**Kick-off: mowing attachment for the four-wheel unmanned ground vehicle**

A rental firm that hires these vehicles out to orchards and solar parks wants a mowing attachment for them. Plan on 200 a year. Hirers hit stones, hose everything down and change blades themselves. A strike may cost only small, cheap parts, a blade must not fit upside down, and changing one must need only hand tools.

**Fit.** It hangs between the front and rear wheels from two frame rails, 566 mm apart over their outer faces. Each rail offers four M20 bolts, 88 mm apart lengthwise and 110 mm apart vertically, with the lower row 402 mm above ground. The vehicle's belly fills the space between the rails down to 380 mm above ground. Keep within 850 mm along the travel, 1,200 mm across and 85 kg.

**Work.** Cut at least 800 mm in a pass. The vehicle sets the cutting height anywhere from 50 to 150 mm, at 10 mm/s, and it must hold with the power off. Either side of the deck must lift 1,200 N, and 1,650 N briefly when snagged. The deck takes 580 N of fore-and-aft drag, and outer covers take pushes of 100 to 200 N.

**Supply and surroundings.** 48 V, 7 kW continuous, 240 A for short peaks. Electrics to IP65. Air from -10 to 50 °C, with dust and wet clippings.

**Safety.** Blade tips no faster than 96 m/s, blades at rest within 7 s of a stop, and the thrown-object test of ISO 5395.

**Money and shop.** Works cost €4,500, with €25,000 for all tooling. We are a sheet-metal and machining shop. Our deburring tumbler takes nothing longer than 300 mm, and castings and mouldings come from outside.

---

**What has to fit where**

With the deck fully raised, its top sheet stands 268 mm above ground. The belly starts at 380 mm, so only 112 mm is left between the rails. The other tight limit is 850 mm between the wheels. These two numbers settle the layout.

**Two blades inside 850 mm**

One 800 mm blade is the simplest cutter. At 3,000 rpm its tips would run at 126 m/s, so it must turn slower. Its chamber, with 15 mm of tip room and 3 mm walls, is 836 mm long. The front skirt and rear chute add about 225 mm, which breaks the length limit.

Two 500 mm blades with their shafts 400 mm apart cut 900 mm. Their tips run at π × 0.5 m × 50/s = 78.5 m/s. Staggering them fore and aft to avoid a clash needs about 330 mm more length. Timing them in one plane with a toothed belt works only until a stone makes one slip.

They therefore overlap by 100 mm at two heights. A 16 mm ring under the far motor makes the whole difference, so the air between them is 16 - 5 = 11 mm. Loose spacers at the blades could be put on in the wrong order, and the blades would collide. Here hubs, pins and blades are the same on both shafts, so neither a blade change nor new pins can alter the air. The far motor still clears the belly by 17 mm. The price is a 16 mm step in the cut.

**Surviving stones and hirers**

Each blade is 42CrMo4, 5 mm thick and still to be hardened. It is ground on both edges, so one piece serves both directions of rotation. Two 3 mm pins drive it. They shear at about 2 × 7.07 mm² × 380 MPa × 28 mm = 150 N m, against 11 N m peak from the motor. They stand off the blade's middle line, but alone they would let an inverted blade on if it were turned by 40°. A third pin, 45° from one of them, keeps it off. Its hole in the blade is 9.5 mm wide. The blade must slip (9.5 - 3) / 2 - 0.15 = 3.1 mm before it bears there, and by then the two 3 mm pins are cut through.

A strike at that torque is 600 N at the tip. With 52 mm of overhang and 89.5 mm between bearings, the lower 6205 sees about 950 N, well within its static rating of 7.8 kN. Four more pins lock the clamp disc to the shaft, so a slipping blade cannot undo its M10 bolt.

**Motors that can be hosed down**

Each blade has its own 48 V motor on its shaft: 9.5 N m × 314 rad/s = 3.0 kW. A belt drive would put pulleys and covers among wet clippings. Air-cooled motors would clog, so the stators sit in water jackets.

Each drive takes 69 A, or 3.3 kW, and the two lose about 0.7 kW together. Two 135 m³/h fans carry about 83 W/K at free flow, so the air warms by about 8 K. A loaded core will pass less.

**Lifting beside the rails**

A central jack loses at once, since the 100 mm of travel asked for would leave hardly any of that 112 mm for its housing. Two screw jacks stand outboard of the rails instead, 820 mm apart, where their tubes can rise.

In each, a 24 V, 120 W motor turns a worm. The 24-tooth bronze wheel is the nut of a Tr26 x 5 screw.
- Force: 0.4 N m × 24 × 2π / 5 mm × 13% = 1,570 N. At the 8.1 A current limit it is about 1,950 N. The 13% is an assumption. A 100 W motor with 0.33 N m would leave only 1,020 N under full drag.
- Speed: 2,900 rpm / 24 × 5 mm = 10 mm/s.
- Holding: the screw's lead angle is 3.9°, below the friction angle of 5.7° at a coefficient of 0.1. No brake is fitted.

The screws are also the only guides. Fully down, 290 N of drag on each, taken at the walls' lower edge, acts about 370 mm below the lower bush. That is 107 N m on a 20.5 mm root, or 127 MPa in C45.

Each screw ends in a foot and a 5 mm plate with two rubber mounts. A snag of 1,650 N puts 273 MPa in the plate at its bolts, and a jack at its current limit without drag 323 MPa, so it is S355. That is 9% under yield, on the assumed 13% and a central snag, so a thicker plate has to be worked out. The mounts absorb small height differences between the jacks.

**Walls, skirts and the rear chute**

Steel walls close the deck's ends and back to 7 mm or more below the lower blade. Replaceable rubber hangs outside them. At the front a five-flap skirt lets grass in. A chute at the back turns the clippings down, and a flat bar below the blades ties its mouth together. Thin wear bands take the scraping at the walls' lower edges.

**Tools only where they pay**

A press tool for a one-metre deck shell would swallow the tooling budget. The deck is therefore 3 mm S235, laser-cut, bent or rolled, and welded, with 6 and 8 mm doublers where screws pull. Short pieces can be tumbled. Long ones get their edges brushed.

The motor housing would start as a 10 kg billet if it were turned from solid. It and the jack housing are sand-cast in A356 with drafted walls, then machined. The control box, its lid and the drive covers are ASA mouldings. Shafts, bushes and stator cups are turned. Motors, bearings, seals, mounts, pump, radiator, switchgear and connectors are bought.

**Electrics on the near side**

Laid flat beside the deck, the 320 mm high equipment panel would exceed 1,200 mm across. It stands upright, higher than the deck and just outboard of its edge, behind a vented 3 mm aluminium guard. Both blade drives share one water-cooled plate.

A 250 A contactor feeds them through 100 A fuses. Opening the stop loop drops it. The drives keep their 24 V and brake the blades by shorting the phases.

A 20 A converter makes the 24 V: 2 × 8.1 A for the lifts at their limit and 1.7 A for the rest. During a lift the controller must hold each blade drive's steady current to 68 A, a limit yet to be programmed. At 69 A the two drives and about 8 A for the converter would come to 146 A, just over 7 kW.

Two hoses and two motor cables run down to the deck. They are clamped on the deck and hang in loops that allow for the 150 mm stroke. Leads to the far jack cross just under the belly.

**Building it and changing a blade**

The deck is welded and coated first. Motors and jacks are built as units on the bench. The motors bolt to the deck, and the jacks to their brackets. The near bracket also takes the carrier with its electrics. Both jacks are set to one length before their mounts are bolted down. Cables and coolant follow, then skirts and guard, and the blades last, from below.

One M10 bolt releases a blade. Renewing sheared pins also means taking off the grass cup, on two M4 screws, and then the hub, which one set screw holds.

**Verdicts**

- Cut width: met, 900 mm against 800 mm.
- Cutting height: met. Both blades cover 38 to 172 mm, and 50 to 150 mm is asked.
- Rails and belly: met. The plates' faces are 566 mm apart with 24 mm holes on the bolt pattern. The highest lead between the rails is at about 377 mm.
- Size: met, about 762 of 850 mm long and 1,086 of 1,200 mm across, over bolt heads.
- Mass: about 71 kg estimated, and cables and coolant may add 4 kg; the limit is 85 kg. To be weighed.
- Lift speed: met, 10 mm/s.
- Lift force: not shown, and to be tested. Under full drag, friction in the bushes, 90 mm apart, takes 0.1 × 290 N × (370 + 460) / 90 = 270 N, so about 1,570 N and 1,950 N drop to 1,300 N and 1,680 N. That is only 8% and 2% over the need, on a guessed efficiency. If the test falls short, stronger motors must go in.
- Holding without power: to be tested under vibration. If the jacks creep, their motors need brakes.
- Drag: 127 MPa in the screws is below the yield of normalised C45, about 305 MPa. Fatigue at the thread root must still be worked out. The rubber mounts' give is to be tested.
- Push on covers: to be tested.
- Tip speed: met, 78.5 m/s against 96 m/s.
- Supply: will be met with hardly any slack, about 144 A or 6.9 kW during a lift, once the blade drives are held to 68 A each. Peaks of about 170 A are within 240 A.
- Stopping in 7 s: to be tested. There is no friction brake, and without 24 V the blades coast. If that takes over 7 s, one must be added.
- Thrown objects: to be tested. At blade height only rubber closes the front. Should stones pass it, chains or steel must be added there.
- IP65 and temperature range: to be tested. The lift motors and pump have no IP class yet, and sealed ones must be specified. The coolant's temperature in 50 °C air is to be worked out.
- Strike damage: to be tested. Friction under the clamped blade adds to the pins' 150 N m. The bolt's torque must be set to keep the sum below the key's 275 N m.
- Hand tools: met, one M10 bolt a blade.
- Inverted blade: met. The third pin keeps it off either shaft.
- Cost and tooling: not costed. Quotes are needed against €4,500 and, for two castings and three mouldings, €25,000. The welded deck, the sand castings and the shared blade serve them.

Two trade-offs remain. The cut has its 16 mm step, and the buyer must be asked whether it will do. The lift screws double as guides.

design.py (build123d, millimetres) builds the pieces and their assembly, and ends with product, the parts list, where each made piece names the folder of its shop programs. Its other words: bodies: what moves as one, the first standing still; joins: how the copies of a body hold; joints: a tree, each at 0 in the pose drawn; stops: copies that meet at the end of a range; loops: pins that close a linkage; couples: gears, screws, belts and cables; springs: their two ends; cables: drawn only; order: each copy with the way it comes from, and how far; show: about six seconds of the product at work; stands: false if it is held, hung or bolted down; mounted: what a wall, door or bench holds; part_of: the larger machine; yearly: how many are made in a year; spec: the ratings, loads, sizes and flows of such a product; drives: what moves each axis; tools: tool points with their payload. Part 1 of 4:

FILE: design.py
import functools
import math
from typing import NamedTuple

from build123d import *


# x runs across the vehicle, y along its travel. Heights count from the skirts' lower edge.
STROKE = 150
PITCH = {3: 0.5, 4: 0.7, 5: 0.8, 6: 1.0, 8: 1.25, 10: 1.5, 12: 1.75}
CLEAR = {3: 3.4, 4: 4.5, 5: 5.5, 6: 6.6, 8: 9.0, 10: 10.5}
CSK = {4: 8.96, 5: 11.2, 6: 13.44, 8: 17.92}  # ISO 10642 heads
UP, DOWN = (0, 0, 1), (0, 0, -1)
FOOTED = (Align.CENTER, Align.CENTER, Align.MIN)
HUNG = (Align.CENTER, Align.CENTER, Align.MAX)
SIDES = (-1, 1)  # far, near


def polar(r, angle, *z):
    return (r * math.cos(math.radians(angle)), r * math.sin(math.radians(angle)), *z)


def ring_of(r, count, first, *z):
    return [polar(r, first + 360 / count * k, *z) for k in range(count)]


def corners_of(x, y, *z):
    return [(i * x, j * y, *z) for i in SIDES for j in SIDES]


def hole(at, along, d, depth, **more):
    """A drilled hole; depth is that of its full diameter."""
    return {"at": tuple(at), "along": tuple(along), "d": d, "depth": depth, **more}


def tapped(at, along, d, depth, through=False, pitch=None):
    """A tapped hole with depth of thread; a blind one is drilled two and a half pitches deeper."""
    p = pitch or PITCH[d]
    run_out = 2.2 * p if through else 0
    return hole(at, along, round(d - p + 0.001, 1), depth + (run_out if through else 2.5 * p), tap=d, tap_depth=depth + run_out, **({"pitch": p} if pitch else {}))


def radial(r, angle, z):
    """Place and way of a hole that runs toward the axis."""
    return polar(r, angle, z), polar(-1, angle, 0)


# Deck
DECK_TOP, SHEET, PLATE, BAR = 118, 3, 6, 8
UNDER = DECK_TOP - SHEET
DECK_X, DECK_Y = 493, 358  # to the faces that carry the skirts
NOSE_X, END_Y = 235, 163  # half widths of the long and of the end openings
MOTOR_X, CHAMBER_R = 200, 268
NOSE_FILLET, END_FILLET, FLAT = 15, 8, 5
WALL_LOW = 30  # the wall's lower edge, behind the band
BAND_T, BAND_TOP, BAND_STEP, BAND_LOW, BAND_NOTCH = 2, 41, 18, 2, -57  # notch: degrees about the blade
BAFFLE_HIGH, BAFFLE_FROM, BAFFLE_TO = 50, -128, -86
END_WALL_LOW = 15  # steel stands 7 mm lower than the lower blade at both ends and at the back
CHUTE_X, CHUTE_Y, CHUTE_KNEE, CHUTE_FLANGE, FLAP_DROP = 165, 378, 65, 23, 58  # the rear discharge throws the clippings down
CHUTE_BAR_W = 20
SKIRT_T, SLIT_W, SLIT_TOP, FLAPS = 4, 4, 83, 5
SLEEVE, SLEEVE_HOLE = (9, 12, 3.5), 11.6  # the sleeves stick in the rubber; the bolts clamp them, and squeeze the rubber by an eighth
LONG_STRIP, SHORT_STRIP = (460, 25), (330, 30)
LONG_BOLTS = [(110 * k, DECK_TOP - 13.5) for k in range(-2, 3)]
SHORT_BOLTS = [(96 * (k - 1.5), DECK_TOP - 17) for k in range(4)]
LONG_BAR_LOW, SHORT_BAR_LOW = 92, 88
PAD, PAD_AT, PAD_HOLES = (32, 40), (476, 121), (9, 13)
MOTOR_HOLE, DOUBLER_D = 144.6, 204
MOUNT_DOUBLER = (50, 300)
SPACER = 16  # under the far motor; it leaves 11 mm of air between the blades
CLAMP, CLAMP_SCREW, HOSE_D = (26, 42, 16), 13, 15  # DIN 3015, group 2
CLAMP_AT = [(0, -179), (320, -179), (320, -137), (0, 160), (60, 192), (150, 150)]  # the last two hold the motors' cables

# Blade motor; z = 0 is the flange's underside
FLANGE_R, FLANGE_T, STEP_R, STEP_TOP = 95, 5, 78, 10
BODY_R, BODY_TOP, DRAFT = 75, 71, math.tan(math.radians(1.2))
BODY_TOP_R = BODY_R - (BODY_TOP - STEP_TOP) * DRAFT
MOTOR_TURN, BOSS_CIRCLE, BOSS_R, BOSS_GAP = -23, 79, 6, (27, 58)
GUSSET_REACH, GUSSET_TOP, GUSSET_T = 91, 25, 5
FLANGE_CIRCLE = 86.5
PORT_ANGLES, PORT_Z, VENT_ANGLE = (-30, 150), 32, 60
ENTRY_Z, ENTRY_FACE, ENTRY_D, ENTRY_SCREW, ENTRY_PAD = 59, 72, 14, 14, 20
SPIGOT_R, JACKET_R, FLOOR_TOP, FLOOR_LOW, NECK_R, NECK_END = 72, 67, -16, -23, 33, -60
LOW_BEARING, LOW_BEARING_Z = (25, 52, 15), -49  # 6205
TOP_BEARING, TOP_BEARING_Z, WAVE_HIGH = (17, 40, 12), 42, 1.9  # 6203
SEAL, SEAL_TOP, SEAL_RING = (35, 52, 7), -52, (4.2, 8, 1)
CLIP_Z, CLIP_GROOVE = LOW_BEARING_Z + LOW_BEARING[2], (55, 2.15)  # DIN 472 52 x 2
STATOR_D, STATOR_BORE, STACK, STACK_Z, COIL_HIGH, AIR_GAP, ROTOR_BORE = 120, 80, 36, -6, 8.5, 0.6, 40
CUP_TOP, CUP_BOSS_R, CUP_BOSS_TOP, CUP_SCREW_R, LEAD_R = 48, 28, 62, 63.5, 48
CHANNEL_R, CHANNEL, RING_Z, RING_DEEP, RING_W = 63.5, (8, 39), (3, 43.5), 2, 3.3
JACKET_STEP, JACKET_RAMPS, RAMP = 0.75, (9.5, 49), 2.5  # the bore widens in two steps, so that each O-ring passes the cross holes unsqueezed
RING_BORE_R, MOUTH_R = (JACKET_R, JACKET_R + JACKET_STEP), JACKET_R + 2 * JACKET_STEP
LID_RIM, LID_TOP, LID_CROWN_R, EAR_R = 74.5, 78, 67, 5
ENCODER_R, ENCODER_SCREW_R, BOARD_T = 29, 24, 1.6
BLADE, BLADE_EDGE, BLADE_BEVEL = (500, 55, 5), 110, 30
BLADE_LOW = -96  # the blade's underside, alike on both motors
WRAP_T, WRAP_R, WRAP_BEND, WRAP_HIGH, WRAP_SCREW_X = 1.5, 42, 3, 40, 33
HUB_Z, HUB_R, HUB_FLANGE, HUB_BORE, HUB_BODY_R, HUB_LAND, HUB_SET_Z = BLADE_LOW + BLADE[2] + WRAP_T, 38, 8, 22, 20, -62, -67
SHEAR_PIN, SHEAR_PIN_LONG = 3, 14  # two of them let go at about 150 N m, the key bears 275
DRIVE_PINS, PIN_PLAY = ring_of(28, 2, 70) + [polar(28, 115)], (0.3, 0.3, 6.5)  # the third only keeps an inverted blade off; the other two are cut through before it bears
BLADE_CLAMP, CLAMP_PINS, CLAMP_PIN_LONG, CLAMP_PIN_DEEP = (50, 4), ring_of(8, 4, 45), 10, 6
SHAFT_END, SHAFT_TOP, KEY, KEY_Z, KEY_DEPTH = BLADE_LOW + 1, 58, (6, 6, 25), -66, 3.5  # DIN 6885 A; the shaft's end centres the blade

# Screw jack; z = 0 is the housing's underside, +x points to the vehicle
JACK_X, JACK_Z, JACK_R, JACK_TOP = 410, 237, 46.5, 83
CENTRES, WORM_Z, BARREL_R, BARREL_Y, CAP_T, CAP_CIRCLE = 40, 44, 31.5, 49, 6, 24
LUG_X, LUG_Y, LUG_W, LUG_END, LUG_HIGH, SOLE_HIGH = (-31, 69), 61, 24, 72, 15, 11
COVER_TOP, COLLAR_R, COLLAR_TOP, COVER_CIRCLE = 91, 28.5, 103, 41.2
TUBE_D, TUBE_WALL, TUBE_Z, TUBE_LONG, SET_Z, SET_ANGLES, SENSOR_ANGLE = 40, 2, 93, 270, 98, (-95, 175), 38
SET_SCREW, SET_HOLE, SET_TIP = (5, 12), 3.5, 1.25  # cone points that seat in countersinks of the tube
ROOM_R, JACK_FLOOR, RECESS_R = 36, 7, 27
TAPER, TAPER_CUP, TAPER_Z = (35, 62, 18), 14, 10  # 32007
WORM_BEARING, WORM_SHOULDER = (10, 30, 9), 36  # 6200
MODULE, TEETH, WORM_D, WHEEL_W, BACKLASH = 2.5, 24, 19.5, 18, 0.25
HELIX = math.degrees(math.asin(MODULE / WORM_D))
WORM_LEAD = math.pi * MODULE / math.cos(math.radians(HELIX))
WHEEL_R = WORM_LEAD * TEETH / math.pi / 2
WORM_R, WORM_ROOT, WORM_HALF, WORM_CORE, WORM_END = WORM_D / 2 + MODULE, WORM_D / 2 - 1.25 * MODULE, 16, 6.5, 72
WHEEL_HUB, WHEEL_SHOULDER, NUT_HALF = 33, 16, 20
SCREW_D, SCREW_LEAD, SCREW_ROOT, NUT_BORE, NUT_ROOT = 26, 5, 20.5, 21, 26.5  # Tr26 x 5
BUSH_D, BUSH_LONG, BUSH_FLANGE = 34, 14, (35.5, 2)  # the upper bush
LOW_BUSH_LONG, LOW_BUSH_FLANGE, SHIM, END_FLOAT = 9, (37, 16), (50, 62, 1), 0.2  # the long flange brings the bellows' clamp out below the seat
BELL_LONG, BELL_FLANGE, BELL_SQUARE, BELL_CORNER, SERVO_CIRCLE = 51, 8, 64, 41, 35
SERVO, SERVO_LONG, SERVO_CAP = 60, 78, (46, 15)
COUPLING_Y, COUPLING, COUPLING_SCREW = 59, (20, 30), 6
FOOT_Z, FOOT_FLANGE, FOOT_HUB_R, FOOT_HUB, FOOT_TOP, FOOT_CIRCLE, PIN_Z, SPIGOT = 141, 13, 21, 32, 39, 35, 22, (20, 30)
PIN_ANGLE = 40
SPRING_PIN_D = 8  # nominal diameter: that of the drilled hole
SPRING_PIN_L = 40  # length
SPRING_PIN_WALL = 1.5  # wall thickness
SPRING_PIN_CHAMFER = 1.8  # length of the tapered ends
SPRING_PIN_SLOT = 0.96  # slot width, fitted
SCREW_Z = FOOT_Z + FOOT_TOP
COLLAR_LONG = JACK_Z - LOW_BUSH_FLANGE[1] - SCREW_Z  # the screw's collar meets the lower bush at the top of the stroke
SCREW_TOP = JACK_Z + TUBE_Z + BUSH_FLANGE[1] + STROKE - SCREW_Z
STOP_D, STOP_T, RELIEF, THREAD_CHAMFER = 33, 4, 10, 3
BELLOWS_R, BELLOWS_ROOT, CUFF = 41, 15.5, 7
CUFF_GROOVE = (3, 0.8)  # under the band clamp: wide, deep
FOLDS = [(7, 10), (17, 10), (27, 10), (37, 3.6), (40.6, 3.6), (44.2, 3.6)]  # foot and height of each
FOOT_PLATE_T, FOOT_PLATE_END, MOUNT_Y, MOUNT_D, MOUNT_BOLT = 5, (146, 27), 128, 44, 33
FLAG, FLAG_X = (18, 40), 42.5
SENSOR_PLATE_X, SENSOR_PLATE_Y, SENSOR_Z, SENSOR_SCREW = (55, 84), -5, -47, (77, 4.5)

# Chassis bracket, in the jack's coordinates
BRACKET_T, BRACKET_X, BRACKET_Y, BRACKET_TOP = 5, 122, 78, 141
BRACKET_HOLE, BRACKET_HOLE_Y, BRACKET_HOLE_Z, OVAL, TOWER_SCREW_Z = 24, 44, (15, 125), (48, 107), 97
NUT_NOTCH = (30, 36, 6)  # in the seat, for the washer, nut and spanner of each lower M20 bolt: deep, wide, corner radius
LEAD_CLIP_X, LEAD_CLIP_TURN = 98, 45  # a P-clip under each seat holds the leads that cross the vehicle
GUSSET = [(50, 0), (BRACKET_X, 0), (BRACKET_X, 76), (BRACKET_X - 3, 76), (50, 4)]
GUSSET_WINDOWS = [[(116, 60), (69, 11), (85, 11), (116, 43)], [(116, 32), (91, 6), (116, 6)]]

# Tower, carrier and guard at the near jack
TOWER_X = JACK_X - BRACKET_X
TOWER_FOOT, STAY_Y, STAY_W, STAY_X = (120, 16), 48, 9, 330  # foot and stays leave room for the M20 nuts and washers of the chassis bolts
STAY = [(TOWER_X + PLATE, JACK_Z + TOWER_SCREW_Z - STAY_W / 2), (STAY_X, JACK_Z + TOWER_SCREW_Z - STAY_W / 2, 3), (STAY_X, 440, 3), (483, 546, 3), (513, 546)]  # its lower edge
HEAD_X, HEAD_Z, HEAD_SCREW = (480, 513), 549, (487, 25)
BOX, BOX_AT, BOX_WALL, BOX_LID, BOX_PLATE_LOW = (106, 111, 55), (362, 493.5), 3, 6, 400
BOX_APRON, APRON_OPENINGS = (396, 332), [((349, 379), 17, 11), ((379, 382), 20, 15), ((381, 406), 6, 5)]  # the plate's lower corner; place, height and width of each opening
LID_MARK, LID_MARK_AT = (10, 0.8, 0.4), (-21, 49)
BOX_Y = -STAY_Y - PLATE - SHEET
BOX_POSTS, BOX_SCREWS, CONTROL_BOARD, CONTROL_SCREWS, CONTROL_Z = (47, 49.5), (38, 25), (82, 98), (36, 44), 15  # inside
SOCKETS = {"24 V": (-2.5, -42), "Lift motor F": (-22, -42), "Lift motor N": (18, -42), "Lift encoder F": (-30, -2), "Lift encoder N": (10, -2), "Limit sensors F": (-17, -2), "Limit sensors N": (23, -2),
           "Pump": (27, 12), "Fans": (27, 18.5), "Coil": (27, 25), "Vehicle": (-37, 12), "Blade drives": (-37, 19)}  # their first pins on the control board
GASKET, SQUEEZED = 3, 2  # closed-cell EPDM foam
BOX_PANEL = (81, 20, 14)  # sunk in each side: wide, high, and its middle
STRIP_X, STRIP_SLOT, LEAD_D, LIFT_LEAD_D = 1, (78, 13), 4, 5
STRIP_Z = BOX[2] - SQUEEZED - STRIP_SLOT[1] / 2
LEAD_X = [-33, -27] + [-11 + 6 * k for k in range(9)]
LEAD_SIZES = [LIFT_LEAD_D if k in (2, 4) else LEAD_D for k in range(len(LEAD_X))]
RAIL_Y, RAIL_X, RAIL_Z, RAIL_STEP = -99, (285, 418), (334, 376, 425), 327  # it stays outboard of the face that lies against the vehicle
PLUG_X, PLUG_Y, PLUG_Z = [291 + 19.5 * k for k in range(7)], -109, 345
CONVERTER, CONVERTER_AT, CONVERTER_SCREWS = (36, 56, 19), (303, 398), [(2, 14), (-8, 0)]
PUMP_AT, PUMP_R, PUMP_LONG, PUMP_FOOT, PUMP_SCREWS = (379, -121, 283), 18, 41, 25, (8, 28)
SHELF_X, SHELF_END = (375, 415), -140
CARRIER_X, CARRIER_FOOT, BEND_R = 504, 428, 4
CARRIER_LOW = JACK_Z - BRACKET_T - SHEET
CARRIER_EDGE = [(75, CARRIER_LOW), (75, 250), (108, 268), (108, 310), (170, 322), (170, 460), (120, 475), (120, 512), (45, 530), (45, HEAD_Z)]
GUARD_X, GUARD_Z, GUARD_T = 580, 391, 3
GUARD_FACE, GUARD_WING, GUARD_LIP = 143, (563, 205), 146
GUARD_HIGH, WING_HIGH, SIDE_HIGH = 171, 137, 86  # halves
GUARD_SCREW, ACCESS_D = (156, 49), 15
HEX_AF, HEX_PITCH, HEX_COUNT = 10, (17.4, 15.4), (13, 19)
FAN, FAN_T, FAN_SCREWS, FAN_Z = 120, 25, 52.5, 448
RADIATOR, RADIATOR_PORT, TANK, INLET_HIGH, INLET_LONG = (274, 120, 30), 130, (65, 30), 17, 24  # the header tank stands on its inlet end
DRIVE, DRIVE_AT, DRIVE_SCREWS = (117, 114, 35), (59.5, 329), (53, 51)
SINK_LONG, SINK_Z, SINK_T, PASSAGE_Z = 236, (242, 386), 18, 292  # one water-cooled plate under both drives
SINK_SCREWS, SINK_ELBOW, SINK_ELBOW_TURNS = [(-90, 372), (90, 372), (0, 254)], (8, 20), (-13, 115)  # the elbows' height and reach, and their angles up from inboard
DRIVE_BOARD, DRIVE_BOARD_SCREWS, THERMAL_PAD, BOARD_SPACER = (94, 104), (42, 47.5), 1, (3.2, 9, 0.8)
TERMINALS = {"Plus": (0, 12.5), "Minus": (-8.5, -46.5), "U": (-21, -11.5), "V": (6, -11.5), "W": (33, -11.5), "Encoder": (27.5, 34), "CAN and run": (40, 34)}  # on a drive board
LUG_TOP = 7
DRIVE_SLOT, DRIVE_CABLES = (70, 28), [(22, HOSE_D), (-8, 12), (-26, LEAD_D)]  # motor, supply and bus
DRIVE_SLOT_Z = SQUEEZED + DRIVE_SLOT[1] / 2
CABLE_CLAMPS = [(s * DRIVE_AT[0] + DRIVE_CABLES[0][0], SINK_Z[0] + CLAMP[0] / 2) for s in SIDES]  # they take the pull of the motors' cables
SWITCHGEAR = {"Contactor": ((143, 372), 34), "Fuse box": ((-60, 338), 35), "Supply plug": ((90, 299), 33), "Precharge relay": ((28, 358), 21)}  # y, z and half the screws' pitch
CONTACTOR, STUD_Z, BOOT, FUSE_BOX, SUPPLY_PLUG, RELAY = (52, 56), 13, (14, 24), (80, 56, 32), (80, 54, 26), (30, 30, 24)
GROMMET, GROMMET_AT = (12, 18, 23), [(466, -40), (468, -14)]  # in the carrier's foot
CLIP_AT = (-143, 415)  # a P-clip for the return hose


class PClip(NamedTuple):
    d: float  # diameter of the cable, pipe or hose that it holds
    w: float  # width of the steel band
    t: float  # thickness of the band
    liner: float  # thickness of the rubber under the band
    bend: float  # inner radius of the upper leg's bend
    hole: float  # screw hole
    hx: float  # from the bundle's axis to the screw
    end: float  # from the bundle's axis to the legs' end
    run: float  # straight rubber on the lower leg
    arc: float  # how far the rubber goes round the loop
    wide: float  # width over the rubber


HOSE_CLIP = PClip(d=15, w=15, t=1, liner=1.8, bend=1.5, hole=6.4, hx=16, end=23.5, run=7.08, arc=292, wide=17.4)
LEAD_CLIP = PClip(d=9, w=12, t=0.8, liner=1.5, bend=1.5, hole=5.3, hx=13, end=19, run=5, arc=283, wide=14.4)
(CLIP_LEGS, CLIP_HIGH), (LEAD_CLIP_LEGS, LEAD_CLIP_HIGH) = ((2 * clip.t + 0.2, clip.t + clip.liner + clip.d / 2) for clip in (HOSE_CLIP, LEAD_CLIP))


def face_of(points, radius=0):
    """A flat face inside these corners."""
    face = Face(Wire.make_polygon([Vector(*p) for p in points]))
    face = face if face.normal_at().Z > 0 else -face
    return face.fillet_2d(radius, face.vertices()) if radius else face


def half_section(outline):
    """The (radius, z) outline of a round piece, to be revolved."""
    return Plane.XZ * face_of(outline)


def drill(holes):
    for h in holes:
        r, bore = h["d"] / 2, h.get("ream", h["d"]) / 2
        wall = [(h["tap"] / 2, 0), (h["tap"] / 2, h["tap_depth"]), (r, h["tap_depth"]), (r, h["depth"])] if "tap" in h else [(bore, 0), (bore, h["depth"])]
        if "countersink" in h:
            wall[:1] = [(h["countersink"] / 2, 0), (wall[0][0], h["countersink"] / 2 - wall[0][0])]
        outline = [(0, -0.5), (wall[0][0], -0.5), *wall, (0, h["depth"] + h.get("point", 0.6) * r)]
        plane = Plane(h["at"], z_dir=h["along"])
        revolve(plane * half_section(list(dict.fromkeys(outline))), Axis(h["at"], h["along"]), mode=Mode.SUBTRACT)


def bends_of(corners, t):
    """For a strip that lies left of the corners (x, y, inside radius): where each bend starts and ends, its centre, angle and inside radius."""
    out = []
    for a, b, c in zip(corners, corners[1:], corners[2:]):
        p, u, v = Vector(*b[:2]), (Vector(*b[:2]) - Vector(*a[:2])).normalized(), (Vector(*c[:2]) - Vector(*b[:2])).normalized()
        turn = math.atan2(u.cross(v).Z, u.dot(v))
        r = b[2] + t * (turn > 0)
        run = r * math.tan(abs(turn) / 2)
        out.append((p - u * run, p + v * run, p - u * run + Vector(-u.Y, u.X) * math.copysign(r, turn), turn, b[2]))
    return out


def bent_section(corners, t):
    """The section of a bent strip of thickness t."""
    def left(a, b):
        way = (Vector(*b[:2]) - Vector(*a[:2])).normalized()
        return Vector(-way.Y, way.X)

    edges, ends = [], []
    for side in (0, t):
        at = first = Vector(*corners[0][:2]) + left(*corners[:2]) * side
        for start, end, centre, turn, _ in bends_of(corners, t):
            r = (start - centre).length - math.copysign(side, turn)
            a, m, b = (centre + (p - centre).normalized() * r for p in (start, (start + end) / 2, end))
            edges += [Edge.make_line(at, a), Edge.make_three_point_arc(a, m, b)]
            at = b
        last = Vector(*corners[-1][:2]) + left(*corners[-2:]) * side
        edges.append(Edge.make_line(at, last))
        ends.append((first, last))
    face = Face(Wire.combine(edges + [Edge.make_line(a, b) for a, b in zip(*ends)])[0])
    return face if face.normal_at().Z > 0 else -face


def about_blade(r, a, b, t):
    """The corner of an arc of outer radius r about the near blade, from angle a to b."""
    x, y = polar(r / math.cos(math.radians(b - a) / 2), (a + b) / 2)
    return (MOTOR_X + x, y, r - t)


def wall_corners(out, t, nose=True):
    """A quarter of the wall, or what lies out from it: nose leg or straight back, chamber arc and end leg, with a short flat between the bends."""
    r, r1, r2 = CHAMBER_R + out, NOSE_FILLET - out, END_FILLET - out
    lean1, lean2 = (math.degrees(math.atan2(FLAT, CHAMBER_R + f)) for f in (NOSE_FILLET, END_FILLET))
    a = -math.degrees(math.acos((NOSE_X + NOSE_FILLET - MOTOR_X) / math.hypot(CHAMBER_R + NOSE_FILLET, FLAT))) + lean1
    b = -math.degrees(math.asin((END_Y + END_FILLET) / math.hypot(CHAMBER_R + END_FILLET, FLAT))) - lean2
    x, y = NOSE_X + out, -END_Y - out
    (ca, sa), (cb, sb) = polar(1, a), polar(1, b)
    start = [(x, -DECK_Y), (x, (r - (x - MOTOR_X) * ca) / sa, r1), about_blade(r, a, b, t)] if nose else [(CHUTE_X, -r), about_blade(r, -90, b, t)]
    return start + [(MOTOR_X + (r - y * sb) / cb, y, r2), (DECK_X, y)]


def helical_groove(section, lead, turns):
    """Turns of a right-hand groove of this (radius, z) section; it passes +x at the section's own z."""
    one = Solid.sweep(half_section(section), Wire([Edge.make_helix(lead, lead, section[0][0])]), is_frenet=True)
    return [Pos(0, 0, lead * k) * one for k in turns]


def groove_section(root, crest, pitch_r, width, flank):
    """A thread's groove: width at pitch_r, flanks at this angle."""
    half = lambda r: width / 2 + math.copysign(1, crest - root) * (r - pitch_r) * math.tan(math.radians(flank))
    return [(root, -half(root)), (crest, -half(crest)), (crest, half(crest)), (root, half(root))]


def flat_plate(outline, t, holes=()):
    with BuildPart() as plate:
        extrude(outline, t, dir=UP)
        drill(holes)
    return plate.part


# ---------------------------------------------------------------- deck
WALL, BAND = wall_corners(0, SHEET), wall_corners(BAND_T, BAND_T)
REAR_WALL, REAR_BAND = wall_corners(0, SHEET, nose=False), wall_corners(BAND_T, BAND_T, nose=False)
BAFFLE_START, BAFFLE_END = (Vector(MOTOR_X, 0) + Vector(*polar(CHAMBER_R, a)) + Vector(*polar(s * FLAT, a + 90)) for a, s in ((BAFFLE_FROM, -1), (BAFFLE_TO, 1)))
BAFFLE = [(BAFFLE_START.X, BAFFLE_START.Y), about_blade(CHAMBER_R, BAFFLE_FROM, BAFFLE_TO, SHEET), (BAFFLE_END.X, BAFFLE_END.Y)]
FLANGE_SCREWS, BOSS_SCREWS = ring_of(FLANGE_CIRCLE, 6, 45), ring_of(BOSS_CIRCLE, 3, 0)  # a driver passes the cable elbow and the hose tails
CLAMP_SCREWS = [(x, y + s * CLAMP_SCREW) for x, y in CLAMP_AT for s in SIDES]


def deck_quarter(wall):
    """What a quarter of the wall encloses."""
    with BuildSketch() as quarter:
        with BuildLine():
            at = Vector(*wall[0])
            for start, end, centre, _, _ in bends_of(wall, SHEET):
                Line(at, start)
                ThreePointArc(start, centre + ((start + end) / 2 - centre).normalized() * (start - centre).length, end)
                at = end
            Polyline(at, *dict.fromkeys([wall[-1], (DECK_X, 0), (0, 0), (0, wall[0][1]), wall[0]]))
        make_face()
    return quarter.sketch


def make_deck_top():
    with BuildPart() as deck:
        with BuildSketch():
            add(deck_quarter(WALL))
            add(deck_quarter(REAR_WALL).mirror(Plane.XZ))
            mirror(about=Plane.YZ)
            with Locations(*[Location((s * MOTOR_X, 0), MOTOR_TURN) for s in SIDES]):
                Circle(MOTOR_HOLE / 2, mode=Mode.SUBTRACT)
                with Locations(*FLANGE_SCREWS, *BOSS_SCREWS):
                    Circle(CLEAR[6] / 2, mode=Mode.SUBTRACT)
            with Locations(*CLAMP_SCREWS):
                Circle(CLEAR[6] / 2, mode=Mode.SUBTRACT)
            with Locations(*corners_of(JACK_X, MOUNT_Y)):
                Circle(CLEAR[8] / 2, mode=Mode.SUBTRACT)
        extrude(amount=SHEET, dir=UP)
    return deck.part


def make_corner_wall():
    with BuildPart() as wall:
        extrude(bent_section(WALL, SHEET), (UNDER - WALL_LOW) / 2, both=True)
    return wall.part


def make_wear_band():
    with BuildPart() as band:
        extrude(bent_section(BAND, BAND_T), BAND_TOP - BAND_LOW)
        with BuildSketch(Plane((MOTOR_X, 0, 0), z_dir=polar(1, BAND_NOTCH + 90, 0), x_dir=polar(1, BAND_NOTCH, 0))):
            with Locations((CHAMBER_R, 0)):
                Rectangle(2 * DECK_Y, 2 * (BAND_STEP - BAND_LOW))
        extrude(amount=-DECK_Y, mode=Mode.SUBTRACT)  # raised where the grass comes in
    return band.part


def make_wear_band_mirrored():
    with BuildPart() as band:
        add(make_wear_band().mirror(Plane.YZ))
    return band.part


def make_rear_wall():
    with BuildPart() as wall:
        extrude(bent_section(REAR_WALL, SHEET), (UNDER - WALL_LOW) / 2, both=True)
    return wall.part


def make_rear_band():
    with BuildPart() as band:
        extrude(bent_section(REAR_BAND, BAND_T), (BAND_TOP - BAND_LOW) / 2, both=True)
    return band.part


def make_baffle():
    with BuildPart() as baffle:
        extrude(bent_section(BAFFLE, SHEET), BAFFLE_HIGH / 2, both=True)
    return baffle.part


def band_outline(width, low, high, radius=0, bolts=(), d=0):
    """An upright strip, drawn with its height along y."""
    with BuildSketch() as strip:
        add(face_of([(-width / 2, low), (width / 2, low), (width / 2, high), (-width / 2, high)], radius))
        if bolts:
            with Locations(*bolts):
                Circle(d / 2, mode=Mode.SUBTRACT)
    return strip.sketch


LONG_BAR_HOLES = [tapped((x, z, BAR), DOWN, 8, BAR, through=True) for x, z in LONG_BOLTS]
SHORT_BAR_HOLES = [tapped((y, z, BAR), DOWN, 6, BAR, through=True) for y, z in SHORT_BOLTS]
DOUBLER_HOLES = [tapped((*p, BAR), DOWN, 6, BAR, through=True) for p in FLANGE_SCREWS] + [hole((*p, BAR), DOWN, CLEAR[6], BAR + 1) for p in BOSS_SCREWS]
SPACER_HOLES = [hole((*p, SPACER), DOWN, CLEAR[6], SPACER + 1) for p in FLANGE_SCREWS + BOSS_SCREWS]


def make_long_bar(holes=LONG_BAR_HOLES):
    return flat_plate(band_outline(2 * (NOSE_X - SHEET), LONG_BAR_LOW, UNDER), BAR, holes)


def make_short_bar(holes=SHORT_BAR_HOLES):
    return flat_plate(band_outline(2 * (END_Y - SHEET), SHORT_BAR_LOW, UNDER), BAR, holes)


def make_long_strip():
    return flat_plate(band_outline(LONG_STRIP[0], DECK_TOP - LONG_STRIP[1], DECK_TOP, 2, LONG_BOLTS, CLEAR[8]), SHEET)


def make_short_strip():
    return flat_plate(band_outline(SHORT_STRIP[0], DECK_TOP - SHORT_STRIP[1], DECK_TOP, 2, SHORT_BOLTS, CLEAR[6]), SHEET)


def make_flap_skirt():
    with BuildPart() as skirt:
        with BuildSketch():
            add(band_outline(LONG_STRIP[0], 0, DECK_TOP, 1, LONG_BOLTS, SLEEVE_HOLE))
            with GridLocations(LONG_STRIP[0] / FLAPS, 0, FLAPS - 1, 1):
                SlotOverall(2 * SLIT_TOP + SLIT_W, SLIT_W, rotation=90, mode=Mode.SUBTRACT)
        extrude(amount=SKIRT_T, dir=UP)
    return skirt.part


def make_end_skirt():
    return flat_plate(band_outline(SHORT_STRIP[0], 0, DECK_TOP, 1, SHORT_BOLTS, SLEEVE_HOLE), SKIRT_T)


def make_end_wall():  # keeps a foot that pushes the end skirt from the blade
    return flat_plate(band_outline(2 * (END_Y - SHEET), END_WALL_LOW, SHORT_BAR_LOW), SHEET)


DEFLECTOR = [(CHUTE_Y, END_WALL_LOW), (CHUTE_Y, CHUTE_KNEE, SHEET), (CHAMBER_R, UNDER, SHEET), (CHAMBER_R - CHUTE_FLANGE, UNDER)]


def make_deflector():
    with BuildPart() as deflector:
        extrude(Plane.YZ * bent_section(DEFLECTOR, SHEET), CHUTE_X - SHEET, both=True)
        drill([hole((x, CHUTE_Y, z - FLAP_DROP), (0, -1, 0), CLEAR[6], SHEET + 1) for x, z in SHORT_BOLTS])
    return deflector.part


def make_chute_cheek():
    return flat_plate(face_of([p[:2] for p in DEFLECTOR[:3]] + [(CHAMBER_R - SHEET, z) for z in (UNDER, END_WALL_LOW)]), SHEET)


def make_chute_bar():  # ties the rear walls together across the chute's mouth, below the blades
    return flat_plate(band_outline(2 * (CHUTE_X - SHEET), 0, CHUTE_BAR_W), PLATE)


def make_rear_flap():
    return flat_plate(band_outline(SHORT_STRIP[0], FLAP_DROP, DECK_TOP, 1, SHORT_BOLTS, SLEEVE_HOLE), SKIRT_T)


def make_skirt_sleeve():
    with BuildPart() as sleeve:
        with BuildSketch():
            Circle(SLEEVE[1] / 2)
            Circle(SLEEVE[0] / 2, mode=Mode.SUBTRACT)
        extrude(amount=SLEEVE[2])
    return sleeve.part


def motor_ring(d, t, holes):
    with BuildPart() as ring:
        with BuildSketch():
            Circle(d / 2)
            Circle(MOTOR_HOLE / 2, mode=Mode.SUBTRACT)
        extrude(amount=t)
        drill(holes)
    return ring.part


def make_motor_doubler(holes=DOUBLER_HOLES):
    return motor_ring(DOUBLER_D, BAR, holes)


def make_spacer_ring(holes=SPACER_HOLES):
    return motor_ring(2 * FLANGE_R, SPACER, holes)


def make_mount_doubler():
    with BuildPart() as doubler:
        with BuildSketch():
            SlotOverall(MOUNT_DOUBLER[1], MOUNT_DOUBLER[0], rotation=90)
            with Locations((0, -MOUNT_Y), (0, MOUNT_Y)):
                Circle(CLEAR[8] / 2, mode=Mode.SUBTRACT)
        extrude(amount=PLATE)
    return doubler.part


def make_corner_pad():
    with BuildPart() as pad:
        with BuildSketch():
            RectangleRounded(*PAD, 3)
            with Locations(*corners_of(*PAD_HOLES)):
                Circle(3, mode=Mode.SUBTRACT)
        extrude(amount=SHEET)
    return pad.part


def make_clamp_half():
    """Half of a pipe clamp; z = 0 is its outer face, which is counterbored."""
    with BuildPart() as half:
        with BuildSketch():
            RectangleRounded(CLAMP[0], CLAMP[1] - 0.4, 2)
        extrude(amount=CLAMP[2])
        with Locations((0, 0, CLAMP[2])):
            Cylinder(HOSE_D / 2, CLAMP[0], rotation=(0, 90, 0), mode=Mode.SUBTRACT)
        with Locations((0, -CLAMP_SCREW), (0, CLAMP_SCREW)):
            Cylinder(CLEAR[6] / 2, CLAMP[2], align=FOOTED, mode=Mode.SUBTRACT)
            Cylinder(5.5, 8, align=FOOTED, mode=Mode.SUBTRACT)
    return half.part


# ---------------------------------------------------------------- blade motor and blade
def body_r(z):
    return BODY_R - (z - STEP_TOP) * DRAFT


SEAT_R = LOW_BEARING[1] / 2 - 0.012  # N7
HOUSING_ABOVE = [(FLANGE_R, 0), (FLANGE_R, FLANGE_T), (STEP_R + 1.5, FLANGE_T), (STEP_R, FLANGE_T + 1.5), (STEP_R - 0.1, STEP_TOP - 1), (BODY_R + 1.5, STEP_TOP), (body_r(STEP_TOP + 1.5), STEP_TOP + 1.5), (BODY_TOP_R, BODY_TOP)]
HOUSING_JACKET = [(MOUTH_R + 2.7, BODY_TOP), (MOUTH_R, BODY_TOP - 2.7)] + [p for r, z in zip(RING_BORE_R[::-1], JACKET_RAMPS[::-1]) for p in ((r + JACKET_STEP, z + RAMP), (r, z))]
HOUSING_BORE = [(JACKET_R, FLOOR_TOP), (SEAT_R + 1, FLOOR_TOP), (SEAT_R, FLOOR_TOP - 1), (SEAT_R, LOW_BEARING_Z), (SEAT_R - 3, LOW_BEARING_Z), (SEAT_R - 3, SEAL_TOP)]
HOUSING_SEAL = [(SEAT_R + 0.5, NECK_END), (SEAT_R, NECK_END + 1), (SEAT_R, SEAL_TOP), (SEAT_R - 3, SEAL_TOP)]
HOUSING_BELOW = [(NECK_R - 1, NECK_END), (NECK_R, NECK_END + 1), (NECK_R, FLOOR_LOW - 6), (NECK_R + 6, FLOOR_LOW), (SPIGOT_R - 1, FLOOR_LOW), (SPIGOT_R, FLOOR_LOW + 1), (SPIGOT_R, 0), (FLANGE_R, 0)]
CUP_SCREWS = [polar(CUP_SCREW_R, a) for a in (45, 135, 225, 325)]  # one is out of step: the cup fits only with its lead holes toward the cable entry
HOUSING_HOLES = (
    [hole((*p, FLANGE_T), DOWN, CLEAR[6], FLANGE_T + 1, countersink=CSK[6]) for p in FLANGE_SCREWS]
    + [tapped((*p, 0), UP, 6, 19) for p in BOSS_SCREWS]
    + [tapped((*p, BODY_TOP), DOWN, 4, 8) for p in BOSS_SCREWS]
    + [hole((*p, FLOOR_LOW), UP, CLEAR[4], FLOOR_TOP - FLOOR_LOW + 1) for p in CUP_SCREWS]
    + [tapped(*radial(body_r(PORT_Z), a, PORT_Z), 12, 8, through=True, pitch=1.5) for a in PORT_ANGLES]
    + [tapped(*radial(body_r(ENTRY_Z), VENT_ANGLE, ENTRY_Z), 8, 7, through=True, pitch=1.0)]
    + [hole((0, -ENTRY_FACE, ENTRY_Z), (0, 1, 0), ENTRY_D, 8), tapped((ENTRY_SCREW, -ENTRY_FACE, ENTRY_Z), (0, 1, 0), 4, 7, through=True)]
)


def motor_ribs(top=BODY_TOP):
    """The three screw ribs and six gussets, with their draft."""
    with BuildPart() as rib:
        for z in (FLANGE_T - 1, top):
            with BuildSketch(Plane.XY.offset(z)):
                SlotCenterPoint((BOSS_CIRCLE - 1.5, 0), (BOSS_CIRCLE, 0), 2 * (BOSS_R - z * DRAFT))
        loft()
    with BuildPart() as gusset:
        for z, reach in ((FLANGE_T - 1, GUSSET_REACH + 1), (GUSSET_TOP, BODY_R + 1)):
            with BuildSketch(Plane.XY.offset(z)):
                with Locations((SPIGOT_R, 0)):
                    Rectangle(reach - SPIGOT_R, GUSSET_T - 2 * z * DRAFT, align=(Align.MIN, Align.CENTER))
        loft()
    return [rib.part.rotate(Axis.Z, 120 * k) for k in range(3)] + [gusset.part.rotate(Axis.Z, 60 * k) for k in range(6)]


def make_motor_housing():
    low, high = BOSS_GAP
    with BuildPart() as housing:
        revolve(half_section(HOUSING_ABOVE + HOUSING_JACKET + HOUSING_BORE + HOUSING_SEAL[-2::-1] + HOUSING_BELOW[:-1]), Axis.Z)
        waist = Solid.revolve(half_section([(body_r(low) - 1, low), (FLANGE_R, low), (FLANGE_R, high), (body_r(high) - 1, high)]), 360, Axis.Z)
        for rib in motor_ribs():
            add(rib - waist)  # the ribs are turned away between their upper and lower bosses
        with Locations((0, 0, CLIP_Z)):
            Cylinder(CLIP_GROOVE[0] / 2, CLIP_GROOVE[1], align=FOOTED, mode=Mode.SUBTRACT)
        with Locations((0, -ENTRY_FACE - 5, ENTRY_Z)):
            Box(60, 10, ENTRY_PAD, mode=Mode.SUBTRACT)  # flat for the cable elbow
        drill(HOUSING_HOLES)
    return housing.part


CUP_LOW_R, CUP_R = (r - 0.03 for r in RING_BORE_R)
STACK_TOP, POCKET_TOP = STACK_Z + STACK, TOP_BEARING_Z + TOP_BEARING[2] + WAVE_HIGH
CUP_INSIDE = [(STATOR_D / 2 + 0.5, FLOOR_TOP), (STATOR_D / 2 + 0.03, FLOOR_TOP + 1), (STATOR_D / 2 + 0.03, STACK_TOP), (STATOR_D / 2 - 2.5, STACK_TOP), (STATOR_D / 2 - 2.5, TOP_BEARING_Z),
              (TOP_BEARING[1] / 2 + 0.6, TOP_BEARING_Z), (TOP_BEARING[1] / 2 + 0.01, TOP_BEARING_Z + 0.6), (TOP_BEARING[1] / 2 + 0.01, POCKET_TOP), (15, POCKET_TOP), (15, CUP_BOSS_TOP)]
CUP_OUTSIDE = [(CUP_LOW_R - 0.7, FLOOR_TOP), (CUP_LOW_R, FLOOR_TOP + 1.5), (CUP_LOW_R, PORT_Z - RAMP), (CUP_R, PORT_Z), (CUP_R, CUP_TOP)]
CUP_CROWN = [(CUP_BOSS_R - 0.5, CUP_BOSS_TOP), (CUP_BOSS_R, CUP_BOSS_TOP - 0.5), (CUP_BOSS_R, CUP_TOP), (CUP_R, CUP_TOP)]
CUP_GROOVES = [(CHANNEL_R, *CHANNEL)] + [(r - RING_DEEP, z - RING_W / 2, z + RING_W / 2) for r, z in zip(RING_BORE_R, RING_Z)]
ENCODER_SCREWS = ring_of(ENCODER_SCREW_R, 3, 90)
CUP_HOLES = [tapped((*p, FLOOR_TOP), UP, 4, 11) for p in CUP_SCREWS] + [tapped((*p, CUP_BOSS_TOP), DOWN, 3, 7.5) for p in ENCODER_SCREWS] + [hole((x, -LEAD_R + 2, CUP_TOP), DOWN, 12, 7) for x in (-14, 0, 14)]


def make_stator_cup():
    with BuildPart() as cup:
        revolve(half_section(CUP_INSIDE + CUP_CROWN + CUP_OUTSIDE[-2::-1]), Axis.Z)
        for r, low, high in CUP_GROOVES:  # the water jacket and its two O-rings
            revolve(half_section([(r, low), (MOUTH_R, low), (MOUTH_R, high), (r, high)]), Axis.Z, mode=Mode.SUBTRACT)
        drill(CUP_HOLES)
    return cup.part


LID_R, LID_LOW, LID_BLANK = 74, BODY_TOP - 4, BOSS_CIRCLE + EAR_R + 0.5
LID_INSIDE = [(MOUTH_R - 4, LID_LOW), (MOUTH_R - 4, LID_TOP - 4), (0, LID_TOP - 4)]
LID_SPIGOT = [(MOUTH_R - 0.6, LID_LOW), (MOUTH_R - 0.05, LID_LOW + 0.6), (MOUTH_R - 0.05, BODY_TOP), (LID_BLANK, BODY_TOP)]
LID_CROWN = [(LID_CROWN_R, LID_TOP), (LID_CROWN_R + 4, LID_RIM), (LID_BLANK, LID_RIM)]
LID_HOLES = [hole((*p, LID_RIM), DOWN, CLEAR[4], 4.5) for p in BOSS_SCREWS]


def lid_outline():
    with BuildSketch() as outline:
        Circle(LID_R)
        with PolarLocations(BOSS_CIRCLE - 5, 3):
            SlotCenterToCenter(10, 2 * EAR_R)
        fillet(outline.vertices().filter_by(lambda v: abs(math.hypot(v.X, v.Y) - LID_R) < 0.01 and abs(v.Y) > 0.01), 4.5)
    return outline.sketch.face()


def make_motor_lid():
    with BuildPart() as lid:
        revolve(half_section(LID_INSIDE + [(0, LID_TOP)] + LID_CROWN + LID_SPIGOT[::-1]), Axis.Z)
        extrude(lid_outline(), LID_TOP, dir=UP, mode=Mode.INTERSECT)
        drill(LID_HOLES)
    return lid.part


ROTOR_SEAT_R = ROTOR_BORE / 2 + 0.035  # u6
SHAFT_LOWER = [(HUB_BORE / 2 - 0.5, SHAFT_END), (HUB_BORE / 2 - 0.01, SHAFT_END + 0.5), (HUB_BORE / 2 - 0.01, LOW_BEARING_Z + 0.5), (LOW_BEARING[0] / 2 - 0.5, LOW_BEARING_Z + 0.5), (LOW_BEARING[0] / 2 + 0.005, LOW_BEARING_Z + 1.5),
               (LOW_BEARING[0] / 2 + 0.005, CLIP_Z), (15.5, CLIP_Z), (15.5, STACK_Z - 10), (23, STACK_Z - 4), (23, STACK_Z)]
SHAFT_UPPER = [(TOP_BEARING[0] / 2 - 0.7, SHAFT_TOP), (TOP_BEARING[0] / 2 + 0.005, SHAFT_TOP - 1.5), (TOP_BEARING[0] / 2 + 0.005, TOP_BEARING_Z), (11.5, TOP_BEARING_Z), (11.5, STACK_TOP), (ROTOR_SEAT_R - 0.6, STACK_TOP),
               (ROTOR_SEAT_R, STACK_TOP - 1.5), (ROTOR_SEAT_R, STACK_Z), (23, STACK_Z)]
MAGNET, MAGNET_SEAT, HOLDER = (6, 3), 2, (12, 5)
SHAFT_HOLES = [tapped((0, 0, SHAFT_END), UP, 10, 26), hole((0, 0, SHAFT_TOP), DOWN, HOLDER[0], HOLDER[1], point=0)]
SHAFT_PIN_HOLES = [hole((*p, SHAFT_END), UP, SHEAR_PIN - 0.2, CLAMP_PIN_DEEP + 1, ream=SHEAR_PIN - 0.02) for p in CLAMP_PINS]


def make_motor_shaft():
    with BuildPart() as shaft:
        revolve(half_section([(0, SHAFT_END), *SHAFT_LOWER, *SHAFT_UPPER[-2::-1], (0, SHAFT_TOP)]), Axis.Z)
        with BuildSketch(Plane.YZ.offset(HUB_BORE / 2 - KEY_DEPTH)):
            with Locations((0, KEY_Z)):
                SlotOverall(KEY[2], KEY[0], rotation=90)
        extrude(amount=KEY[1], mode=Mode.SUBTRACT)
        drill(SHAFT_HOLES + SHAFT_PIN_HOLES)
    return shaft.part


HOLDER_OUTSIDE = [(HOLDER[0] / 2 - 0.35, 0), (HOLDER[0] / 2 - 0.05, -0.3), (HOLDER[0] / 2 - 0.05, -HOLDER[1])]


def make_magnet_holder():  # keeps the steel shaft from shorting the magnet's field
    with BuildPart() as holder:
        revolve(half_section([(0, 0), *HOLDER_OUTSIDE, (0, -HOLDER[1])]), Axis.Z)
        drill([hole((0, 0, 0), DOWN, MAGNET[0] + 0.1, MAGNET_SEAT, point=0)])
    return holder.part


HUB_NOSE = [(15.5, LOW_BEARING_Z), (15.5, LOW_BEARING_Z - 1), (SEAL[0] / 2 - 1, LOW_BEARING_Z - 1), (SEAL[0] / 2, LOW_BEARING_Z - 3.5), (SEAL[0] / 2, HUB_LAND), (HUB_BODY_R, HUB_LAND), (HUB_BODY_R, HUB_Z + HUB_FLANGE + 2),
            (HUB_BODY_R + 2, HUB_Z + HUB_FLANGE), (HUB_R - 1, HUB_Z + HUB_FLANGE), (HUB_R, HUB_Z + HUB_FLANGE - 1), (HUB_R, HUB_Z)]
HUB_INSIDE = [(HUB_BORE / 2 + 0.6, LOW_BEARING_Z), (HUB_BORE / 2 + 0.01, LOW_BEARING_Z - 0.6), (HUB_BORE / 2 + 0.01, HUB_Z)]
HUB_KEYWAY = HUB_BORE / 2 + KEY[1] - KEY_DEPTH + 0.3
WRAP_SCREWS = [(s * WRAP_SCREW_X, 0) for s in SIDES]
HUB_HOLES = ([hole((*p, HUB_Z), UP, SHEAR_PIN - 0.2, HUB_FLANGE + 2, ream=SHEAR_PIN - 0.02) for p in DRIVE_PINS] + [tapped((*p, HUB_Z), UP, 4, HUB_FLANGE, through=True) for p in WRAP_SCREWS]
             + [tapped(*radial(HUB_BODY_R, 0, HUB_SET_Z), 5, HUB_BODY_R - HUB_KEYWAY, through=True)])  # a set screw on the key keeps the hub in its seal while the blade is off
WRAP_HOLES = [hole((*p, 0), UP, SHEAR_PIN + 0.5, WRAP_T + 1) for p in DRIVE_PINS] + [hole((*p, 0), UP, CLEAR[4], WRAP_T + 1) for p in WRAP_SCREWS]
PILOT_HOLE = HUB_BORE + 0.2
BLADE_HOLES = [hole((*p, 0), UP, SHEAR_PIN + play, BLADE[2] + 1) for p, play in zip(DRIVE_PINS, PIN_PLAY)]
BLADE_CLAMP_HOLES = [hole((*p, 0), UP, SHEAR_PIN + 0.2, BLADE_CLAMP[1] + 1) for p in CLAMP_PINS]


def make_blade_hub():
    with BuildPart() as hub:
        revolve(half_section(HUB_NOSE + HUB_INSIDE[::-1]), Axis.Z)
        with Locations((0, 0, HUB_Z)):
            Box(HUB_KEYWAY, KEY[0], LOW_BEARING_Z - HUB_Z, align=(Align.MIN, Align.CENTER, Align.MIN), mode=Mode.SUBTRACT)
        drill(HUB_HOLES)
    return hub.part


def make_wrap_cup():  # keeps grass from winding round the hub
    with BuildPart() as cup:
        revolve(Plane.XZ * bent_section([(PILOT_HOLE / 2, 0), (WRAP_R + WRAP_T, 0, WRAP_BEND), (WRAP_R + WRAP_T, WRAP_HIGH)], WRAP_T), Axis.Z)
        drill(WRAP_HOLES)
    return cup.part


def blade_outline():
    with BuildSketch() as outline:
        Rectangle(BLADE[1], BLADE[0])
        Circle(BLADE[0] / 2, mode=Mode.INTERSECT)
        Circle(PILOT_HOLE / 2, mode=Mode.SUBTRACT)
    return outline.sketch

def make_blade():
    """Flat, since the two blades pass over each other, and sharp on both sides, since they turn opposite ways."""
    run = (BLADE[2] + 1) / math.tan(math.radians(BLADE_BEVEL))
    with BuildPart() as blade:
        extrude(blade_outline(), BLADE[2], dir=UP)
        drill(BLADE_HOLES)
        for side, end in corners_of(1, 1):
            bevel = face_of([(side * BLADE[1] / 2, 0), (side * (BLADE[1] / 2 - run), BLADE[2] + 1), (side * BLADE[1] / 2, BLADE[2] + 1)])
            extrude(Plane.XZ.offset(end * (BLADE_EDGE - BLADE[0] / 2)) * bevel, BLADE_EDGE + 1, dir=(0, end, 0), mode=Mode.SUBTRACT)
    return blade.part


def make_blade_clamp(holes=BLADE_CLAMP_HOLES):
    """Pinned to the shaft's end, so that a slipping blade cannot turn the bolt."""
    with BuildPart() as clamp:
        with BuildSketch():
            Circle(BLADE_CLAMP[0] / 2)
            Circle(CLEAR[10] / 2, mode=Mode.SUBTRACT)
        extrude(amount=BLADE_CLAMP[1])
        drill(holes)
    return clamp.part


def make_encoder_board():
    with BuildPart() as board:
        with BuildSketch():
            Circle(ENCODER_R)
            with Locations(*ENCODER_SCREWS):
                Circle(1.6, mode=Mode.SUBTRACT)
        extrude(amount=BOARD_T)
    return board.part


def make_stator():  # 18 slots
    with BuildPart() as stack:
        with BuildSketch():
            Circle(STATOR_D / 2)
            Circle(STATOR_BORE / 2, mode=Mode.SUBTRACT)
            with PolarLocations(STATOR_BORE / 2, 18):
                Rectangle(5, 2.5, mode=Mode.SUBTRACT)
        extrude(amount=STACK)
    return stack.part


def make_windings():  # the coils' ends
    inner, outer = STATOR_BORE / 2 + 3, STATOR_D / 2 - 4
    with BuildPart() as coils:
        for z, way in ((0, -1), (STACK, 1)):
            revolve(half_section([(inner, z), (outer, z), (outer, z + way * (COIL_HIGH - 3)), (outer - 3, z + way * COIL_HIGH), (inner + 3, z + way * COIL_HIGH), (inner, z + way * (COIL_HIGH - 3))]), Axis.Z)
        with Locations((0, 0, -COIL_HIGH), (0, 0, STACK + COIL_HIGH)):
            with PolarLocations((inner + outer) / 2, 18):
                Box(16, 1.6, 1.5 * COIL_HIGH, mode=Mode.SUBTRACT)
    return coils.part


def make_rotor():  # 16 magnets
    r = STATOR_BORE / 2 - AIR_GAP
    with BuildPart() as rotor:
        with BuildSketch():
            Circle(r)
            Circle(ROTOR_BORE / 2, mode=Mode.SUBTRACT)
            with PolarLocations(r, 16):
                Rectangle(7, 1.5, mode=Mode.SUBTRACT)
            with PolarLocations(27.5, 8):
                Circle(4, mode=Mode.SUBTRACT)
        extrude(amount=STACK)
    return rotor.part


ELBOW_OUT, ELBOW_LONG = 12, 16


def make_cable_elbow():
    """Moulded on the motor's cable; z points out of the housing, the cable leaves toward -x."""
    with BuildPart() as elbow:
        with BuildSketch():
            SlotCenterPoint((ENTRY_SCREW / 2 - 1, 0), (ENTRY_SCREW - 2, 0), ENTRY_PAD - 2)
            with Locations((ENTRY_SCREW, 0)):
                Circle(CLEAR[4] / 2, mode=Mode.SUBTRACT)
        extrude(amount=3)
        Cylinder(ENTRY_D / 2, 4, align=HUNG)
        Cylinder(8.5, ELBOW_OUT + 6, align=FOOTED)
        fillet(elbow.edges().group_by(Axis.Z)[-1], 5)
        with Locations(Location((0, 0, ELBOW_OUT), (0, -90, 0))):
            Cylinder(8.2, ELBOW_LONG, align=FOOTED)
    return elbow.part


def barb(r, long):
    """Half section of a hose tail's barbs, from z = 0."""
    return [p for k in range(3) for p in ((r + 0.5, long * k / 3), (r - 0.1, long * (k + 1) / 3))]


def barbed_tail(long):
    with BuildPart() as tail:
        revolve(half_section([(0, 0), (4, 0), *[(r, z + long - 12) for r, z in [(4, 0)] + barb(4, 12)], (0, long)]), Axis.Z)
    return tail.part


def make_hose_tail():  # sealed in its thread
    with BuildPart() as tail:
        with BuildSketch():
            RegularPolygon(7, 6, major_radius=False)
        extrude(amount=4)
        revolve(half_section([(0, -8), (6, -8), (6, 1), (4, 4), *[(r, z + 6) for r, z in [(4, 0)] + barb(4, 15)], (0, 21)]), Axis.Z)
        Cylinder(3, 50, mode=Mode.SUBTRACT)
    return tail.part


def make_breather():
    with BuildPart() as vent:
        revolve(half_section([(0, -6), (4, -6), (4, 0), (4.5, 0), (4.5, 2), (5.5, 2), (5.5, 5), (4.5, 6), (0, 6)]), Axis.Z)
    return vent.part


# ---------------------------------------------------------------- screw jack
CAP_SCREWS = ring_of(CAP_CIRCLE, 3, 90)
COVER_SCREWS = ring_of(COVER_CIRCLE, 4, 45)
BASE_BOLTS = [(x, s * LUG_Y) for x in LUG_X for s in SIDES]
CUP_SEAT_R = TAPER[1] / 2 - 0.02  # P7
JACK_BORE = [(ROOM_R + 0.5, JACK_TOP), (ROOM_R, JACK_TOP - 0.5), (ROOM_R, TAPER_Z + TAPER[2]), (TAPER[1] / 2 + 0.5, TAPER_Z + TAPER[2]), (CUP_SEAT_R, TAPER_Z + TAPER[2] - 0.5), (CUP_SEAT_R, TAPER_Z), (RECESS_R, TAPER_Z),
             (RECESS_R, JACK_FLOOR), (BUSH_D / 2, JACK_FLOOR), (BUSH_D / 2, 0)]
JACK_TOP_HOLES = [tapped((*p, JACK_TOP), DOWN, 4, 10) for p in COVER_SCREWS]
JACK_BASE_HOLES = [tapped((*p, 0), UP, 8, LUG_HIGH + 0.5, through=True) for p in BASE_BOLTS]
JACK_END_HOLES = {s: [tapped((CENTRES + x, s * BARREL_Y, WORM_Z + z), (0, -s, 0), 6, 12) for x, z in CAP_SCREWS] for s in SIDES}
JACK_GREASE_HOLES = [tapped(*radial(JACK_R, 180, WORM_Z), 6, JACK_R - ROOM_R, through=True)]  # gear, bearings and screw run in lithium EP2 grease with MoS2, 60 g a jack


def jack_casting(stock=0):
    """The housing's outside; it parts on y = 0. stock: what is left on the faces that are milled."""
    end = BARREL_Y + stock
    with BuildPart() as casting:
        ridge = JACK_R * DRAFT * bool(stock)
        with Locations((0, 0, -stock - ridge)):
            Cylinder(JACK_R, JACK_TOP + 2 * (stock + ridge), align=FOOTED)
        if stock:  # draft on both ends
            side = [(0, -stock - ridge), (JACK_R + 1, -stock), (JACK_R + 1, JACK_TOP + stock), (0, JACK_TOP + stock + ridge)]
            extrude(Plane.YZ * face_of(side + [(-y, z) for y, z in side[2:0:-1]]), JACK_R + 1, both=True, mode=Mode.INTERSECT)
        barrel = [(0, -end), (BARREL_R - stock * DRAFT, -end), (BARREL_R + BARREL_Y * DRAFT, 0), (BARREL_R - stock * DRAFT, end), (0, end)]
        revolve(Pos(CENTRES, 0, WORM_Z) * face_of(barrel), Axis((CENTRES, 0, WORM_Z), (0, 1, 0)))
        blocks = [(x - LUG_W / 2, x + LUG_W / 2, LUG_HIGH, LUG_END) for x in LUG_X] + [(*LUG_X, SOLE_HIGH, BARREL_Y - 2), (CENTRES - 18, CENTRES + 24, 26, BARREL_Y - 3)]
        for x0, x1, high, half in blocks:
            sections = []
            for y in (-half, 0, half):
                grow, low = (half - abs(y)) * DRAFT, -stock - (LUG_END - abs(y)) * DRAFT * bool(stock)
                sections.append(Plane.XZ.offset(y) * face_of([(x0 - grow, low), (x1 + grow, low), (x1 + grow, high + grow), (x0 - grow, high + grow)]))
            loft(sections, ruled=True)
    return casting.part


def make_jack_housing():
    r = WORM_BEARING[1] / 2
    with BuildPart() as housing:
        add(jack_casting())
        revolve(half_section([(0, JACK_TOP), *JACK_BORE, (0, 0)]), Axis.Z, mode=Mode.SUBTRACT)
        worm_bore = [(0, -BARREL_Y), (r + 0.5, -BARREL_Y), (r, 0.5 - BARREL_Y), (r, BARREL_Y - 0.5), (r + 0.5, BARREL_Y), (0, BARREL_Y)]
        revolve(Pos(CENTRES, 0, WORM_Z) * face_of(worm_bore), Axis((CENTRES, 0, WORM_Z), (0, 1, 0)), mode=Mode.SUBTRACT)
        drill(JACK_TOP_HOLES + JACK_BASE_HOLES + JACK_END_HOLES[-1] + JACK_END_HOLES[1] + JACK_GREASE_HOLES)
    return housing.part


UPPER_TAPER_Z = 2 * WORM_Z - TAPER_Z
SHIM_TOP = UPPER_TAPER_Z + SHIM[2]  # the upper cup slides in the cover, and the shim is picked to set the bearings
COVER_LOW = UPPER_TAPER_Z - TAPER_CUP - 2
COVER_SPIGOT = [(ROOM_R - 0.6, COVER_LOW), (ROOM_R - 0.02, COVER_LOW + 1), (ROOM_R - 0.02, JACK_TOP), (JACK_R, JACK_TOP), (JACK_R, COVER_TOP)]
COVER_SEAT = [(TAPER[1] / 2 + 0.5, COVER_LOW), (TAPER[1] / 2 + 0.015, COVER_LOW + 0.5), (TAPER[1] / 2 + 0.015, SHIM_TOP), (RECESS_R, SHIM_TOP), (RECESS_R, SHIM_TOP + 1), (BUSH_D / 2, SHIM_TOP + 1), (BUSH_D / 2, TUBE_Z)]
COVER_SOCKET = [(TUBE_D / 2 + 0.6, COLLAR_TOP), (TUBE_D / 2 + 0.1, COLLAR_TOP - 0.5), (TUBE_D / 2 + 0.1, TUBE_Z), (BUSH_D / 2, TUBE_Z)]
COVER_COLLAR = [(COLLAR_R - 0.5, COLLAR_TOP), (COLLAR_R, COLLAR_TOP - 0.5), (COLLAR_R, COVER_TOP), (JACK_R, COVER_TOP)]
COVER_HOLES = ([hole((*p, COVER_TOP), DOWN, CLEAR[4], COVER_TOP - JACK_TOP + 0.5, countersink=CSK[4]) for p in COVER_SCREWS]
               + [tapped(*radial(COLLAR_R, a, SET_Z), 5, 8.6, through=True) for a in SET_ANGLES] + [tapped(*radial(COLLAR_R, SENSOR_ANGLE, SET_Z), 5, 8.6, through=True, pitch=0.5)])


def make_jack_cover():
    with BuildPart() as cover:
        revolve(half_section(COVER_SPIGOT + COVER_COLLAR[-2::-1] + COVER_SOCKET + COVER_SEAT[-2::-1]), Axis.Z)
        drill(COVER_HOLES)
    return cover.part
